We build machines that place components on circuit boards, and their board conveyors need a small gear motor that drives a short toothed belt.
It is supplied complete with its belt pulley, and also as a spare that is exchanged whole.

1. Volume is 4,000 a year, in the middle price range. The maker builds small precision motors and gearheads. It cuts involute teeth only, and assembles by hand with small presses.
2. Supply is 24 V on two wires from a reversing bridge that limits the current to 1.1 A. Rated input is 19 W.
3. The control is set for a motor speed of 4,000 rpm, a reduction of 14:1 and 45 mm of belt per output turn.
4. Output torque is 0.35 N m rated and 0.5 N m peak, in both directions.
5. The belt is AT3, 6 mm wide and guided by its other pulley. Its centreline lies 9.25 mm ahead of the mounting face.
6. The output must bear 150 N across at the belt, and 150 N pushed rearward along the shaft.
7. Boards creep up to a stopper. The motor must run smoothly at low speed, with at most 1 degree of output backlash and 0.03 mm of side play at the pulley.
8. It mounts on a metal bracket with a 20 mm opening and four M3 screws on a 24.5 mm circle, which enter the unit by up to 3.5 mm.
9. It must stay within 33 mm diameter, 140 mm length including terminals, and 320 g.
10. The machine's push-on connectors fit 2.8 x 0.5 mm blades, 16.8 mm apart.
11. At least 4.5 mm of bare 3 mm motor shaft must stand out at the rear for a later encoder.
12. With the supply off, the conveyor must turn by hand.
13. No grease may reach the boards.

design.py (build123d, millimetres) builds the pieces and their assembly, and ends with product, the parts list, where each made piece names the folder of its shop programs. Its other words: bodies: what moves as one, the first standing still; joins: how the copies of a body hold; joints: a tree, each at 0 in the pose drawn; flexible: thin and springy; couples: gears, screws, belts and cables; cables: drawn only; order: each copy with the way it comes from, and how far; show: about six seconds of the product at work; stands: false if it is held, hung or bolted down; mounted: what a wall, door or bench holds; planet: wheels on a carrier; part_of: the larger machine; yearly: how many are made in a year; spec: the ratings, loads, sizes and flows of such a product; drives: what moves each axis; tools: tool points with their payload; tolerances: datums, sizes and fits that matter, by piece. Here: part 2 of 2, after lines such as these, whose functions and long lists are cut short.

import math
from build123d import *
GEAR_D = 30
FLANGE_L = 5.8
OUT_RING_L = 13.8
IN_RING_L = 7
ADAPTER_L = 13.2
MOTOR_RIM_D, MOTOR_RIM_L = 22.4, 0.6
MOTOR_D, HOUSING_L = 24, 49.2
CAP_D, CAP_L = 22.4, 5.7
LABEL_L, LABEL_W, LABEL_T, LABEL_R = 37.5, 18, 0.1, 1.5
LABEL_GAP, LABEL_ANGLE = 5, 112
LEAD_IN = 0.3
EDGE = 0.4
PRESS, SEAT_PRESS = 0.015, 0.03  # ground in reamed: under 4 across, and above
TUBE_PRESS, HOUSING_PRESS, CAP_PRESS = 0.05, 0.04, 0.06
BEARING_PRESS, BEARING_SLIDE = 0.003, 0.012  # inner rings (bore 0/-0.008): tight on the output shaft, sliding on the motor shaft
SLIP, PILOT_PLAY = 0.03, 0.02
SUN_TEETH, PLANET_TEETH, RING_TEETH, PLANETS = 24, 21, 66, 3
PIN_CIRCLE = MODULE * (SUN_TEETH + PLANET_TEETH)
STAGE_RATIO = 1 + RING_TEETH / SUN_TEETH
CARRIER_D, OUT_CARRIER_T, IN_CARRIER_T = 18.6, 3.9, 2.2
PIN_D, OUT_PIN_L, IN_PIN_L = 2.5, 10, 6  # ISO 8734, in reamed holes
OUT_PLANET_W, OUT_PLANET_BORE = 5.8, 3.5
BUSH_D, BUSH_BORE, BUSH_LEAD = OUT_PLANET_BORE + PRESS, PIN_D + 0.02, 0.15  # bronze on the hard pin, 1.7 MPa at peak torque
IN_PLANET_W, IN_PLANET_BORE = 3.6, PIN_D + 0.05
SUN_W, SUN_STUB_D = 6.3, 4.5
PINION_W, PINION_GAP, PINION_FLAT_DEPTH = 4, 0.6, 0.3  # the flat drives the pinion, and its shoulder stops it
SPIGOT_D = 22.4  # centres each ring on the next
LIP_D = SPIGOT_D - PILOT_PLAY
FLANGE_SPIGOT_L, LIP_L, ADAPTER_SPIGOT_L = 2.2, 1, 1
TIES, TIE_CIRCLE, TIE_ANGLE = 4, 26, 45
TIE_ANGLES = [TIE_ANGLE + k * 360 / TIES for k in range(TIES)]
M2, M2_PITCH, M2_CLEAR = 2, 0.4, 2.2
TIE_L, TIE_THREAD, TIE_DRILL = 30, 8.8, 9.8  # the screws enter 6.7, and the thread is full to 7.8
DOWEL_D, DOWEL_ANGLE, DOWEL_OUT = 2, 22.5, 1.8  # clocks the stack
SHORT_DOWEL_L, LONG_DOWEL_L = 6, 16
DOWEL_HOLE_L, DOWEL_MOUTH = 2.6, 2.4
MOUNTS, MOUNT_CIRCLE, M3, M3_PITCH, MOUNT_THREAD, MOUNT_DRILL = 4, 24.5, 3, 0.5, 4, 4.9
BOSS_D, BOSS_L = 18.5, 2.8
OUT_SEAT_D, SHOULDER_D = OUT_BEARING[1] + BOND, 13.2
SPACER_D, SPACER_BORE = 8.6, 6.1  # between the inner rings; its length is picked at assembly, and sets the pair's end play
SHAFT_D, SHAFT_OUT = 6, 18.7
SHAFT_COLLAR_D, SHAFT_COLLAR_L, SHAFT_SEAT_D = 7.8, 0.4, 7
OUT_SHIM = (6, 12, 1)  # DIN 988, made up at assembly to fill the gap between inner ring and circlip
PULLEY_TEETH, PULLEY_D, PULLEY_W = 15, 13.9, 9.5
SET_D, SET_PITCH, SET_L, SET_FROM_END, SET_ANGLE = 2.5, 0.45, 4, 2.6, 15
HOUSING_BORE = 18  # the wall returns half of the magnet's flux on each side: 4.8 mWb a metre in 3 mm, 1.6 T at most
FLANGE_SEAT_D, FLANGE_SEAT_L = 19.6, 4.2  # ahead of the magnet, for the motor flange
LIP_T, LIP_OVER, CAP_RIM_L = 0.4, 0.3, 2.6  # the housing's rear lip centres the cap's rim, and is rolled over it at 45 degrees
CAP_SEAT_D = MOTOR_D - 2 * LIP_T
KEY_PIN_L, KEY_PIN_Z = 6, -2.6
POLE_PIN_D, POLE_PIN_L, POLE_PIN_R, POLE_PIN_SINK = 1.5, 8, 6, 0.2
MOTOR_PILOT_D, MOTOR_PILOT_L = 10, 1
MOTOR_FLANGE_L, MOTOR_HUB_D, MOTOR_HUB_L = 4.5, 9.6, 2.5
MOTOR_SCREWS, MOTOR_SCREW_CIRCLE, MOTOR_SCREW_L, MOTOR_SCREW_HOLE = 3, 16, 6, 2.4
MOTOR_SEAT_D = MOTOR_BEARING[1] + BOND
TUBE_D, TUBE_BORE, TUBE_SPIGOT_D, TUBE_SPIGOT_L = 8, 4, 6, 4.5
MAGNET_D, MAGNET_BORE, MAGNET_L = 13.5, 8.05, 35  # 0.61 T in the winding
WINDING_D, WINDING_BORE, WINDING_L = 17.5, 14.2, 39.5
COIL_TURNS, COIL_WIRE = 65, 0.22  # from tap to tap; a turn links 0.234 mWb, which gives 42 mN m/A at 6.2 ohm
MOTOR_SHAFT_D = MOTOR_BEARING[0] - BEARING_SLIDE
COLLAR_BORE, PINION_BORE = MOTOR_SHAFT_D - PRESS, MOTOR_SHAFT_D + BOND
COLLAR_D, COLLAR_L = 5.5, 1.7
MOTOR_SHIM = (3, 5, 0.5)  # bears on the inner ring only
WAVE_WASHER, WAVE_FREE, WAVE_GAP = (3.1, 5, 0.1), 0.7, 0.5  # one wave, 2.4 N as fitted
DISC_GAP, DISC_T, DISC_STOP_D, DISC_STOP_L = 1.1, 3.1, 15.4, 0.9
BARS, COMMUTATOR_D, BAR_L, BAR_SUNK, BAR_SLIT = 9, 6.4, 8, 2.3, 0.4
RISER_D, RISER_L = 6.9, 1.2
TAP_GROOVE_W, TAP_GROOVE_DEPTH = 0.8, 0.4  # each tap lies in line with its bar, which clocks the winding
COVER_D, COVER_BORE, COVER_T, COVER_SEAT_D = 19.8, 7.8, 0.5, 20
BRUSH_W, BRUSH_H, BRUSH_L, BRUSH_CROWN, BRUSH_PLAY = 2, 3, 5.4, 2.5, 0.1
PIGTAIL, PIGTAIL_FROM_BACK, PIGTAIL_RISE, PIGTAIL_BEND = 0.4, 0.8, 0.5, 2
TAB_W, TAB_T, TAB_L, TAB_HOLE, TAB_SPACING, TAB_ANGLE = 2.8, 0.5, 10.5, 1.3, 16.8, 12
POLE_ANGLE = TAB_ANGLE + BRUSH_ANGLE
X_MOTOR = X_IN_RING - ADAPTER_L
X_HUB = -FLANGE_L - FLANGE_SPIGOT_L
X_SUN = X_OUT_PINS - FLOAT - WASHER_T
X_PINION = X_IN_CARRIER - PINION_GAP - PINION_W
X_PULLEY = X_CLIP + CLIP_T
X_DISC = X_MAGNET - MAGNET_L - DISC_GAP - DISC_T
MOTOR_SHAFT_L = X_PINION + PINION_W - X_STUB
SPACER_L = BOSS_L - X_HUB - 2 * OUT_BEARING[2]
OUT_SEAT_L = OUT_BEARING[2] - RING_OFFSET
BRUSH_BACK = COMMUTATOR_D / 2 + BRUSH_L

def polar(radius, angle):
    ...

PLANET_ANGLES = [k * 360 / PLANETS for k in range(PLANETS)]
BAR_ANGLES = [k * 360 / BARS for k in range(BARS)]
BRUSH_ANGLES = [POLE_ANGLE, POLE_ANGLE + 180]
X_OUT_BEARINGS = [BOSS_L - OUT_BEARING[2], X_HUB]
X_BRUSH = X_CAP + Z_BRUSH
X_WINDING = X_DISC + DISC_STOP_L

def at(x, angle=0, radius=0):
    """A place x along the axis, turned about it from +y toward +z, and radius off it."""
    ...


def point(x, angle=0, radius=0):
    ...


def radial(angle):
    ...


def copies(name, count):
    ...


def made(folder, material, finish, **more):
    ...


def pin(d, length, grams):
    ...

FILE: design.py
def shim(size, grams, kind):
    return {"bought": "shim ring {} x {} x {}, steel, {}".format(*size, kind), "material": "steel strip, cold rolled", "finish": "blackened steel", "grams": grams}


def hinge(name, on, x, angle=0, radius=0):
    return {"name": name, "type": "hinge", "on": on, "moves": name, "at": point(x, angle, radius), "axis": [1, 0, 0]}


def put(names, way, travel):
    return {"put": [names] if isinstance(names, str) else names, "from": way, "travel": travel}


def bearing(name, number):
    return [f"{name} bearing outer ring-{number}", f"{name} bearing inner ring-{number}"]


def fit(d, z, size, **more):
    return {"at": [0, d / 2, z], "size": size, **more}


def centred(d, z, size):
    """A fit that also runs true to the piece's datums."""
    return fit(d, z, size, position=TRUE)


def tolerated(face, register, *features):
    """Datum A is a face and B a register, each as (diameter, z)."""
    return {"general": FINE, "datums": [[0, d / 2, z] for d, z in (face, register)], "features": list(features)}


def pin_holes():
    return [{"at": [*polar(PIN_CIRCLE / 2, a), 1], "d": PIN_D - PRESS, "size": [0, 0.01], "position": TRUE} for a in PLANET_ANGLES]


def pigtail(angle):
    """From the brush's side, round the guard and through the eye of the nearer tab. Wear shortens its span, so it never pulls."""
    place, out, eye = at(X_BRUSH + PIGTAIL_RISE, angle), BRUSH_BACK - PIGTAIL_FROM_BACK, (TAB_SPACING + TAB_T) / 2
    turn = eye - TAB_T - PIGTAIL_BEND
    way = [(out, -BRUSH_W / 2, -90), (out, 2 * PIGTAIL_BEND - turn, -90), (out - 2 * PIGTAIL_BEND, -turn, 180), (PIGTAIL_BEND, -turn, 180), (0, TAB_T - eye, -90), (0, -eye, -90)]
    return {"d": PIGTAIL, "finish": "copper", "through": [["case", list((place * Pos(x, y)).position), radial(angle + a)] for x, y, a in way]}


def coil_tap(angle):
    """From the riser, along its groove in the disc, to the apex of a turn at the same angle."""
    groove, end_r = X_DISC + TAP_GROOVE_DEPTH / 2, (WINDING_D + DISC_STOP_D) / 4
    way = [(X_DISC - RISER_L / 2, RISER_D / 2), (groove, RISER_D / 2 + 2 * RISER_L), (groove, end_r + groove - X_WINDING)]
    return {"d": COIL_WIRE, "finish": "copper", "through": [*[["rotor", point(x, angle, r), radial(angle)] for x, r in way], ["rotor", point(X_WINDING, angle, end_r), FRONT]]}


FRONT, REAR = [1, 0, 0], [-1, 0, 0]
FINE, TRUE = "ISO 2768-fH", 0.02  # general tolerance; zone of the axes that set a mesh or an air gap
IN_PINS, OUT_PINS = copies("Input planet pin", PLANETS), copies("Output planet pin", PLANETS)
IN_PLANETS, OUT_PLANETS = copies("Input planet gear", PLANETS), copies("Output planet gear", PLANETS)
BUSHES, BAR_COPIES, TABS = copies("Planet bush", PLANETS), copies("Commutator bar", BARS), copies("Terminal tab", 2)

product = {
    "name": "Conveyor gear motor: coreless DC motor 24 V with planetary gearhead 14:1 and timing pulley",
    "yearly": 4000,
    "pieces": {
        "Front flange": made("front_flange", "zinc", "#94834c zinc"),
        "Output ring gear": made("output_ring_gear", "alloy steel 42CrMo4", "#b8a862 zinc"),
        "Input ring gear": made("input_ring_gear", "alloy steel 42CrMo4", "#161a26 blackened steel"),
        "Motor adapter": made("motor_adapter", "aluminium 6061-T6", "#141826 anodised", threads=[
            {"male": False, "d": M2, "pitch": M2_PITCH, "from": [*polar(TIE_CIRCLE / 2, a), ADAPTER_L - DOWEL_HOLE_L], "to": [*polar(TIE_CIRCLE / 2, a), ADAPTER_L - TIE_THREAD]} for a in TIE_ANGLES]),
        "Thrust plate": made("thrust_plate", "spring steel", "steel"),
        "Output shaft": made("output_shaft", "alloy steel 42CrMo4", "blackened steel"),
        "Bearing spacer": made("bearing_spacer", "free-cutting steel 11SMnPb30", "steel"),
        "Stage washer": made("stage_washer", "spring steel", "steel"),
        "Timing pulley": made("timing_pulley", "aluminium 6061-T6", "aluminium"),
        "Output carrier": made("output_carrier", "steel C45", "steel"),
        "Input carrier": made("input_carrier", "steel C45", "steel"),
        "Output planet gear": made("output_planet", "case-hardening steel 16MnCr5", "steel"),
        "Planet bush": made("planet_bush", "phosphor bronze", "bronze"),
        "Input planet gear": made("input_planet", "acetal (POM)", "white plastic"),
        "Sun gear": made("sun_gear", "case-hardening steel 16MnCr5", "steel"),
        "Motor pinion": made("motor_pinion", "alloy steel 42CrMo4", "steel"),
        "Motor flange": made("motor_flange", "free-cutting steel 11SMnPb30", "blackened steel"),
        "Motor housing": made("motor_housing", "mild steel S235", "#14161c blackened steel", set=True),
        "Magnet tube": made("magnet_tube", "mild steel S235", "phosphated steel"),
        "Motor shaft": made("motor_shaft", "stainless steel 420", "stainless steel"),
        "Collar": made("collar", "brass C360", "brass"),
        "Rotor disc": made("rotor_disc", "PPS-GF40", "#3a2c24 plastic"),
        "Commutator bar": made("commutator_bar", "copper", "copper"),
        "Rear cap": made("rear_cap", "PBT-GF30", "#141519 plastic"),
        "Terminal tab": made("terminal_tab", "brass C260", "tin", set=True),
        "Brush spring": made("brush_spring", "stainless spring steel 301", "stainless steel"),
        "Brush cover": made("brush_cover", "PET", "white plastic"),
        "Stator magnet": {"bought": f"ring magnet {MAGNET_D} x {MAGNET_BORE} x {MAGNET_L}, ground to 0.05, magnetised across, end slot at the north pole, neodymium N35SH",
                          "material": "neodymium", "finish": "nickel", "grams": 24},
        "Rotor winding": {"bought": f"coreless motor winding {WINDING_D} x {WINDING_BORE} x {WINDING_L}, skew-wound, {BARS} x {COIL_TURNS} turns of {COIL_WIRE} self-bonding wire, "
                                    "tapped at the rear apexes, class F, 24 V 19 W, 32 mNm, 42 mNm/A, 6.2 ohm", "material": "copper", "finish": "copper", "grams": 20},
        "Carbon brush": {"bought": f"metal-graphite motor brush {BRUSH_W} x {BRUSH_H} x {BRUSH_L} with side pigtail, 1.2 A", "material": "copper graphite", "finish": "dark grey", "grams": 0.14},
        "Label": {"bought": f"self-adhesive polyester label {LABEL_L} x {LABEL_W}", "material": "PET", "finish": "white plastic", "grams": 0.1, "flexible": True},
        "Output bearing outer ring": {"bought": "BEARING 696"},
        "Output bearing inner ring": {"bought": "BEARING 696"},
        "Motor bearing outer ring": {"bought": "BEARING 683"},
        "Motor bearing inner ring": {"bought": "BEARING 683"},
        "Output planet pin": pin(PIN_D, OUT_PIN_L, 0.38),
        "Input planet pin": pin(PIN_D, IN_PIN_L, 0.23),
        "Key pin": pin(DOWEL_D, KEY_PIN_L, 0.15),
        "Pole pin": pin(POLE_PIN_D, POLE_PIN_L, 0.11),
        "Short dowel": pin(DOWEL_D, SHORT_DOWEL_L, 0.15),
        "Long dowel": pin(DOWEL_D, LONG_DOWEL_L, 0.39),
        "Output shim": shim(OUT_SHIM, 0.67, "DIN 988"),
        "Motor shim": shim(MOTOR_SHIM, 0.05, "for miniature bearings"),
        "Wave washer": {"bought": "curved preload washer {} x {} x {}, {} high, for miniature bearings".format(*WAVE_WASHER, WAVE_FREE), "material": "stainless spring steel 301",
                        "finish": "stainless steel", "grams": 0.01, "flexible": True},
        "Circlip": {"bought": "shaft circlip DIN 471 6 x 0.7, groove 5.7 x 0.8", "material": "spring steel", "finish": "blackened spring steel", "grams": 0.14, "flexible": True},
        "Tie screw, thread lock": {"bought": f"slotted cheese head screw ISO 1207 M2 x {TIE_L}, 8.8", "material": "steel", "finish": "zinc steel", "grams": 0.75,
                                   "threads": [{"male": True, "d": M2, "pitch": M2_PITCH, "from": [0, 0, 0], "to": [0, 0, -TIE_L]}]},
        "Motor screw, thread lock": {"bought": f"ISO4762 M2x{MOTOR_SCREW_L}"},
        "Set screw, thread lock": {"bought": f"ISO4026 M{SET_D}x{SET_L}"},
    },
    "bodies": {
        "case": ["Front flange-1"],
        "output": ["Output shaft-1", "Output carrier-1", *OUT_PINS, *copies("Output bearing inner ring", 2), "Bearing spacer-1", "Output shim-1", "Circlip-1", "Timing pulley-1", "Set screw, thread lock-1"],
        "input carrier": ["Input carrier-1", "Sun gear-1", "Stage washer-1", *IN_PINS],
        "rotor": ["Motor shaft-1", "Rotor disc-1", "Rotor winding-1", *BAR_COPIES, "Motor pinion-1", *copies("Collar", 2), *copies("Motor bearing inner ring", 2), "Motor shim-1", "Wave washer-1"],
        **{f"output planet {k + 1}": [name, BUSHES[k]] for k, name in enumerate(OUT_PLANETS)},
        **{f"input planet {k + 1}": [name] for k, name in enumerate(IN_PLANETS)},
    },
    "joins": [
        *[[name, "Front flange-1", "glue"] for name in copies("Output bearing outer ring", 2)],  # retaining compound
        *[[name, "Output shaft-1", "press"] for name in ["Output carrier-1", *copies("Output bearing inner ring", 2)]],
        *[[name, "Output carrier-1", "press"] for name in OUT_PINS],
        *[[bush, gear, "press"] for bush, gear in zip(BUSHES, OUT_PLANETS)],
        *[[name, "Input carrier-1", "press"] for name in ["Sun gear-1", *IN_PINS]],
        *[[name, "Output ring gear-1", "glue"] for name in ("Short dowel-1", "Long dowel-1")],  # retaining compound
        *[[name, "Motor flange-1", "press"] for name in ("Magnet tube-1", "Motor housing-1")],
        *[[name, "Motor flange-1", "glue"] for name in ("Key pin-1", "Pole pin-1")],  # retaining compound
        *[[name, "Motor shaft-1", "press"] for name in copies("Collar", 2)],  # the inner rings slide, under the wave washer
        ["Motor pinion-1", "Motor shaft-1", "glue"],  # retaining compound, on the flat
        ["Motor housing-1", "Rear cap-1", "press"],  # centres the cap; the rolled lip holds it
        *[[name, "Rear cap-1", "stake"] for name in ["Motor housing-1", *TABS]],
        ["Rotor winding-1", "Rotor disc-1", "glue"],
        *[["Rotor disc-1", name, "overmould"] for name in ["Motor shaft-1", *BAR_COPIES]],
        ["Motor bearing outer ring-1", "Motor flange-1", "glue"],
        ["Motor bearing outer ring-2", "Rear cap-1", "glue"],
        ["Stator magnet-1", "Magnet tube-1", "glue"],
        ["Brush cover-1", "Rear cap-1", "glue"],
        ["Label-1", "Motor housing-1", "glue"],
    ],
    "joints": [
        hinge("output", "case", X_OUT_BEARINGS[0]),
        hinge("input carrier", "case", X_SUN),  # has no bearing in the case: it floats in its planets
        hinge("rotor", "case", X_MOTOR),
        *[hinge(f"output planet {k + 1}", "output", X_SUN + SUN_W / 2, a, PIN_CIRCLE / 2) for k, a in enumerate(PLANET_ANGLES)],
        *[hinge(f"input planet {k + 1}", "input carrier", X_PINION + PINION_W / 2, a, PIN_CIRCLE / 2) for k, a in enumerate(PLANET_ANGLES)],
    ],
    "couples": [
        *[{"follows": f"output planet {k + 1}", "drive": "output", "ratio": -RING_TEETH / PLANET_TEETH, "between": [name, "Output ring gear-1"], "planet": True} for k, name in enumerate(OUT_PLANETS)],
        {"follows": "input carrier", "drive": "output", "ratio": STAGE_RATIO, "between": ["Sun gear-1", OUT_PLANETS[0]], "planet": True},
        *[{"follows": f"input planet {k + 1}", "drive": "input carrier", "ratio": -RING_TEETH / PLANET_TEETH, "between": [name, "Input ring gear-1"], "planet": True} for k, name in enumerate(IN_PLANETS)],
        {"follows": "rotor", "drive": "input carrier", "ratio": STAGE_RATIO, "between": ["Motor pinion-1", IN_PLANETS[0]], "planet": True},
    ],
    # 32 mN m at 4,000 rpm, through 14:1 at 80%. The 9 W of loss leave through the case and the machine's metal mount.
    "drives": [{"joint": "output", "by": ["Stator magnet-1", "Rotor winding-1"], "rated": 0.35, "peak": 0.5, "speed": 1700, "brake": False}],
    "tools": [{"on": "Timing pulley-1", "at": point(X_PULLEY + PULLEY_W / 2), "payload_kg": 3}],  # no payload, but the pull of the belt's two strands, 15 N each
    # Supply: one rail, 24 V from the machine's reversing bridge, 0.8 A rated, limited to 1.1 A and cut by the machine's emergency stop.
    # Motor: the machine's cable shoes go on the two tabs; tab, pigtail, brush, bar, coil tap, winding, and back through the other brush.
    # There is no brake, encoder, sensor, fan or board.
    # A pigtail is soldered in its tab's eye. A tap is welded to its riser and potted in its groove; the resin is no piece
    "cables": [*[pigtail(a) for a in BRUSH_ANGLES], *[coil_tap(a) for a in BAR_ANGLES]],
    "order": [
        {"group": "rotor", "steps": [
            {"put": ["Motor shaft-1"]},
            put("Rotor disc-1", REAR, 25),  # shaft and bars stand in the mould, and the disc is moulded round them
            put(BAR_COPIES, REAR, 12),  # the track is then turned true to the shaft
            put("Rotor winding-1", FRONT, 70)]},
        {"group": "brush cap", "steps": [
            {"put": ["Rear cap-1"]},
            put(TABS, REAR, 10),
            put(copies("Carbon brush", 2), FRONT, 10),  # the pigtails are soldered now, while the cap is open
            put(copies("Brush spring", 2), FRONT, 10),  # a sleeve through the empty bearing seat holds the brushes back
            put("Brush cover-1", FRONT, 10)]},
        {"group": "motor", "steps": [
            {"put": ["Motor flange-1"]},
            put("Pole pin-1", FRONT, 10),
            put("Key pin-1", radial(POLE_ANGLE), 8),
            put("Magnet tube-1", REAR, 10),
            put("Stator magnet-1", REAR, 40),  # its slot over the pole pin
            put("Motor housing-1", REAR, 50),  # its keyway over the key pin
            put(bearing("Motor", 1), FRONT, 8),
            put("@rotor", REAR, 75),
            put("@brush cap", REAR, 22),  # its key in the keyway sets the brushes on the poles; the commutator pushes the sleeve out; the lip is rolled
            put(bearing("Motor", 2), REAR, 15),
            put("Collar-2", REAR, 12),  # a hollow ram bottoms on the shaft's end, which places the rotor; 300 N, backed at the other end
            put("Motor shim-1", FRONT, 20),
            put("Wave washer-1", FRONT, 20),
            put("Collar-1", FRONT, 20),  # the press gauges from the shim, and stops at the washer's fitted height within 0.02
            put("Motor pinion-1", FRONT, 10),  # slides on to the flat's shoulder
            put("Motor adapter-1", FRONT, 25),
            put(copies("Motor screw, thread lock", MOTOR_SCREWS), FRONT, 25)]},
        {"group": "output carrier", "steps": [
            {"put": ["Output carrier-1"]},
            put(OUT_PINS, REAR, 8),
            put("Output shaft-1", FRONT, 8),
            put(bearing("Output", 2), FRONT, 30),
            put("Bearing spacer-1", FRONT, 25)]},  # both bearings are gauged against the shoulder, and the spacer is picked that leaves them 0 to 0.02 of end play
        {"group": "input carrier", "steps": [
            {"put": ["Input carrier-1"]},
            put(IN_PINS, REAR, 6),
            put("Sun gear-1", FRONT, 6),
            put("Stage washer-1", FRONT, 8)]},
        *[{"group": f"planet {k + 1}", "steps": [{"put": [gear]}, put(BUSHES[k], REAR, 8)]} for k, gear in enumerate(OUT_PLANETS)],  # a bush is reamed again once pressed
        {"group": "output ring", "steps": [
            {"put": ["Output ring gear-1"]},
            put("Short dowel-1", FRONT, 8),
            put("Long dowel-1", REAR, 10)]},
        {"put": ["Front flange-1"]},
        put("@output carrier", REAR, 30),
        put(bearing("Output", 1), FRONT, 22),  # pressed by its inner ring on to the spacer, with the shaft backed up: the balls take no force
        put("Output shim-1", FRONT, 20),
        put("Circlip-1", FRONT, 20),
        put("@output ring", REAR, 18),
        *[put(f"@planet {k + 1}", REAR, 20) for k in range(PLANETS)],  # both stages are greased for life; the grease is no piece
        put("@input carrier", REAR, 20),
        put("Input ring gear-1", REAR, 15),
        put(IN_PLANETS, REAR, 10),
        put("Thrust plate-1", REAR, 8),
        put("@motor", REAR, 12),
        put(copies("Tie screw, thread lock", TIES), FRONT, 35),
        put("Timing pulley-1", FRONT, 18),
        put("Set screw, thread lock-1", radial(SET_ANGLE), 8),  # 0.5 N m, on the flat
        put("Label-1", radial(LABEL_ANGLE), 10),
    ],
    "show": [
        {"move": {"output": 720}, "seconds": 2.5},
        {"move": {"output": 810}, "seconds": 1.2},
        {"move": {"output": 0}, "seconds": 2.5},
    ],
    # The teeth run true to their bores and seats within 0.02: gears are hobbed on their bores, and a ring's broach follows a pilot that is bored with its seat.
    "tolerances": {
        "Front flange": {**tolerated((GEAR_D - 2, -FLANGE_L), (OUT_SEAT_D, X_HUB + 2), fit(OUT_SEAT_D, X_HUB + 2, "JS7"), centred(OUT_SEAT_D, BOSS_L - 2, "JS7"), centred(LIP_D, X_HUB + 1, "js6"),
                                     *[{"at": [0, (OUT_SEAT_D + SHOULDER_D) / 4, z], "place": 0.02} for z in (X_HUB + OUT_SEAT_L, BOSS_L - OUT_SEAT_L)]), "general": "ISO 2768-mK"},
        "Output ring gear": tolerated((GEAR_D - 2, OUT_RING_L), (SPIGOT_D, OUT_RING_L - 1), fit(SPIGOT_D, OUT_RING_L - 1, "JS6"), centred(SPIGOT_D, LIP_L / 2, "JS6")),
        "Input ring gear": tolerated((GEAR_D - 2, IN_RING_L), (LIP_D, IN_RING_L + LIP_L / 2), fit(LIP_D, IN_RING_L + LIP_L / 2, "js6"), centred(SPIGOT_D, ADAPTER_SPIGOT_L / 2, "JS6")),
        "Motor adapter": tolerated((GEAR_D - 2, ADAPTER_L), (LIP_D, ADAPTER_L + ADAPTER_SPIGOT_L / 2), fit(LIP_D, ADAPTER_L + ADAPTER_SPIGOT_L / 2, "js6"), centred(MOTOR_PILOT_D, 1, "JS6")),
        "Output shaft": tolerated((SHAFT_COLLAR_D - 2 * EDGE, 0), (SHAFT_D + BEARING_PRESS, 2), fit(SHAFT_D + BEARING_PRESS, 2, "js5"), fit(SHAFT_SEAT_D + SEAT_PRESS, -2, "js5", position=TRUE / 2)),
        "Bearing spacer": tolerated((SPACER_D - 1, 0), (SPACER_BORE, SPACER_L / 2), {"at": [0, (SPACER_D - 1) / 2, SPACER_L], "place": 0.01}),
        "Output carrier": tolerated((CARRIER_D - 2, OUT_CARRIER_T), (SHAFT_SEAT_D, 1), fit(SHAFT_SEAT_D, 1, "JS6"), *pin_holes()),
        "Input carrier": tolerated((CARRIER_D - 2, IN_CARRIER_T), (SUN_STUB_D, 1), fit(SUN_STUB_D, 1, "JS6"), *pin_holes()),
        "Output planet gear": {"general": FINE, "features": [fit(OUT_PLANET_BORE, 1, "JS6")]},
        "Planet bush": {"general": FINE, "features": [fit(BUSH_D, 1, "js6"), fit(BUSH_BORE, 1, "JS6")]},
        "Input planet gear": {"features": [fit(IN_PLANET_BORE, 1, "H10")]},
        "Sun gear": {"general": FINE, "features": [fit(SUN_STUB_D + SEAT_PRESS, -1, "js5")]},
        "Motor pinion": {"general": FINE, "features": [fit(PINION_BORE, 1, "JS7")]},
        "Motor shaft": {"general": FINE, "features": [fit(MOTOR_SHAFT_D, MOTOR_SHAFT_L / 2, "js5")]},
        "Collar": {"general": FINE, "features": [fit(COLLAR_BORE, COLLAR_L / 2, "JS6")]},
        "Motor flange": tolerated((MOTOR_RIM_D - 2, 0), (MOTOR_SEAT_D, -1), fit(MOTOR_SEAT_D, -1, "JS7"), centred(MOTOR_PILOT_D - PILOT_PLAY, MOTOR_PILOT_L / 2, "js6"),
                                  centred(FLANGE_SEAT_D + HOUSING_PRESS, -2, "js6"), centred(TUBE_SPIGOT_D, -MOTOR_FLANGE_L, "JS7")),
        "Motor housing": tolerated((MOTOR_D - 2, HOUSING_L), (FLANGE_SEAT_D, HOUSING_L - 2), fit(FLANGE_SEAT_D, HOUSING_L - 2, "JS6"),
                                   centred(HOUSING_BORE, HOUSING_L / 2, "JS8"), centred(CAP_SEAT_D, CAP_RIM_L / 2, "JS7")),
        "Magnet tube": tolerated((TUBE_D - 1, 0), (TUBE_SPIGOT_D + TUBE_PRESS, 2), fit(TUBE_SPIGOT_D + TUBE_PRESS, 2, "js7"), fit(TUBE_D, -MAGNET_L / 2, "h9", position=0.1)),
        "Rear cap": {"datums": [[0, (COVER_SEAT_D + CAP_SEAT_D - LEAD_IN) / 4, CAP_RIM_L], [0, (CAP_SEAT_D + CAP_PRESS) / 2, CAP_RIM_L / 2]],
                     "features": [fit(CAP_SEAT_D + CAP_PRESS, CAP_RIM_L / 2, "js8"), fit(MOTOR_SEAT_D, -CAP_L, "JS8", position=2 * TRUE)]},
    },
    "stands": False,
    "mounted": ["Front flange-1"],
    "part_of": "circuit-board conveyor of a placement machine",
    "spec": {
        "grams": 285,
        "size": [125, GEAR_D, GEAR_D],
        "volts": 24,
        "watts": 19,
        "rpm": 4000,
        "mates": [["Front flange-1", "M3"], ["Front flange-1", f"PCD {MOUNT_CIRCLE}"]],
        "loads": [
            {"joint": "output", "newton_metres": 0.5},
            {"on": "Timing pulley-1", "newtons": 150, "way": [0, 0, -1], "at": point(X_PULLEY + PULLEY_W / 2)},
            {"on": "Output shaft-1", "newtons": 150, "way": REAR, "at": point(SHAFT_OUT)},
        ],
    },
}
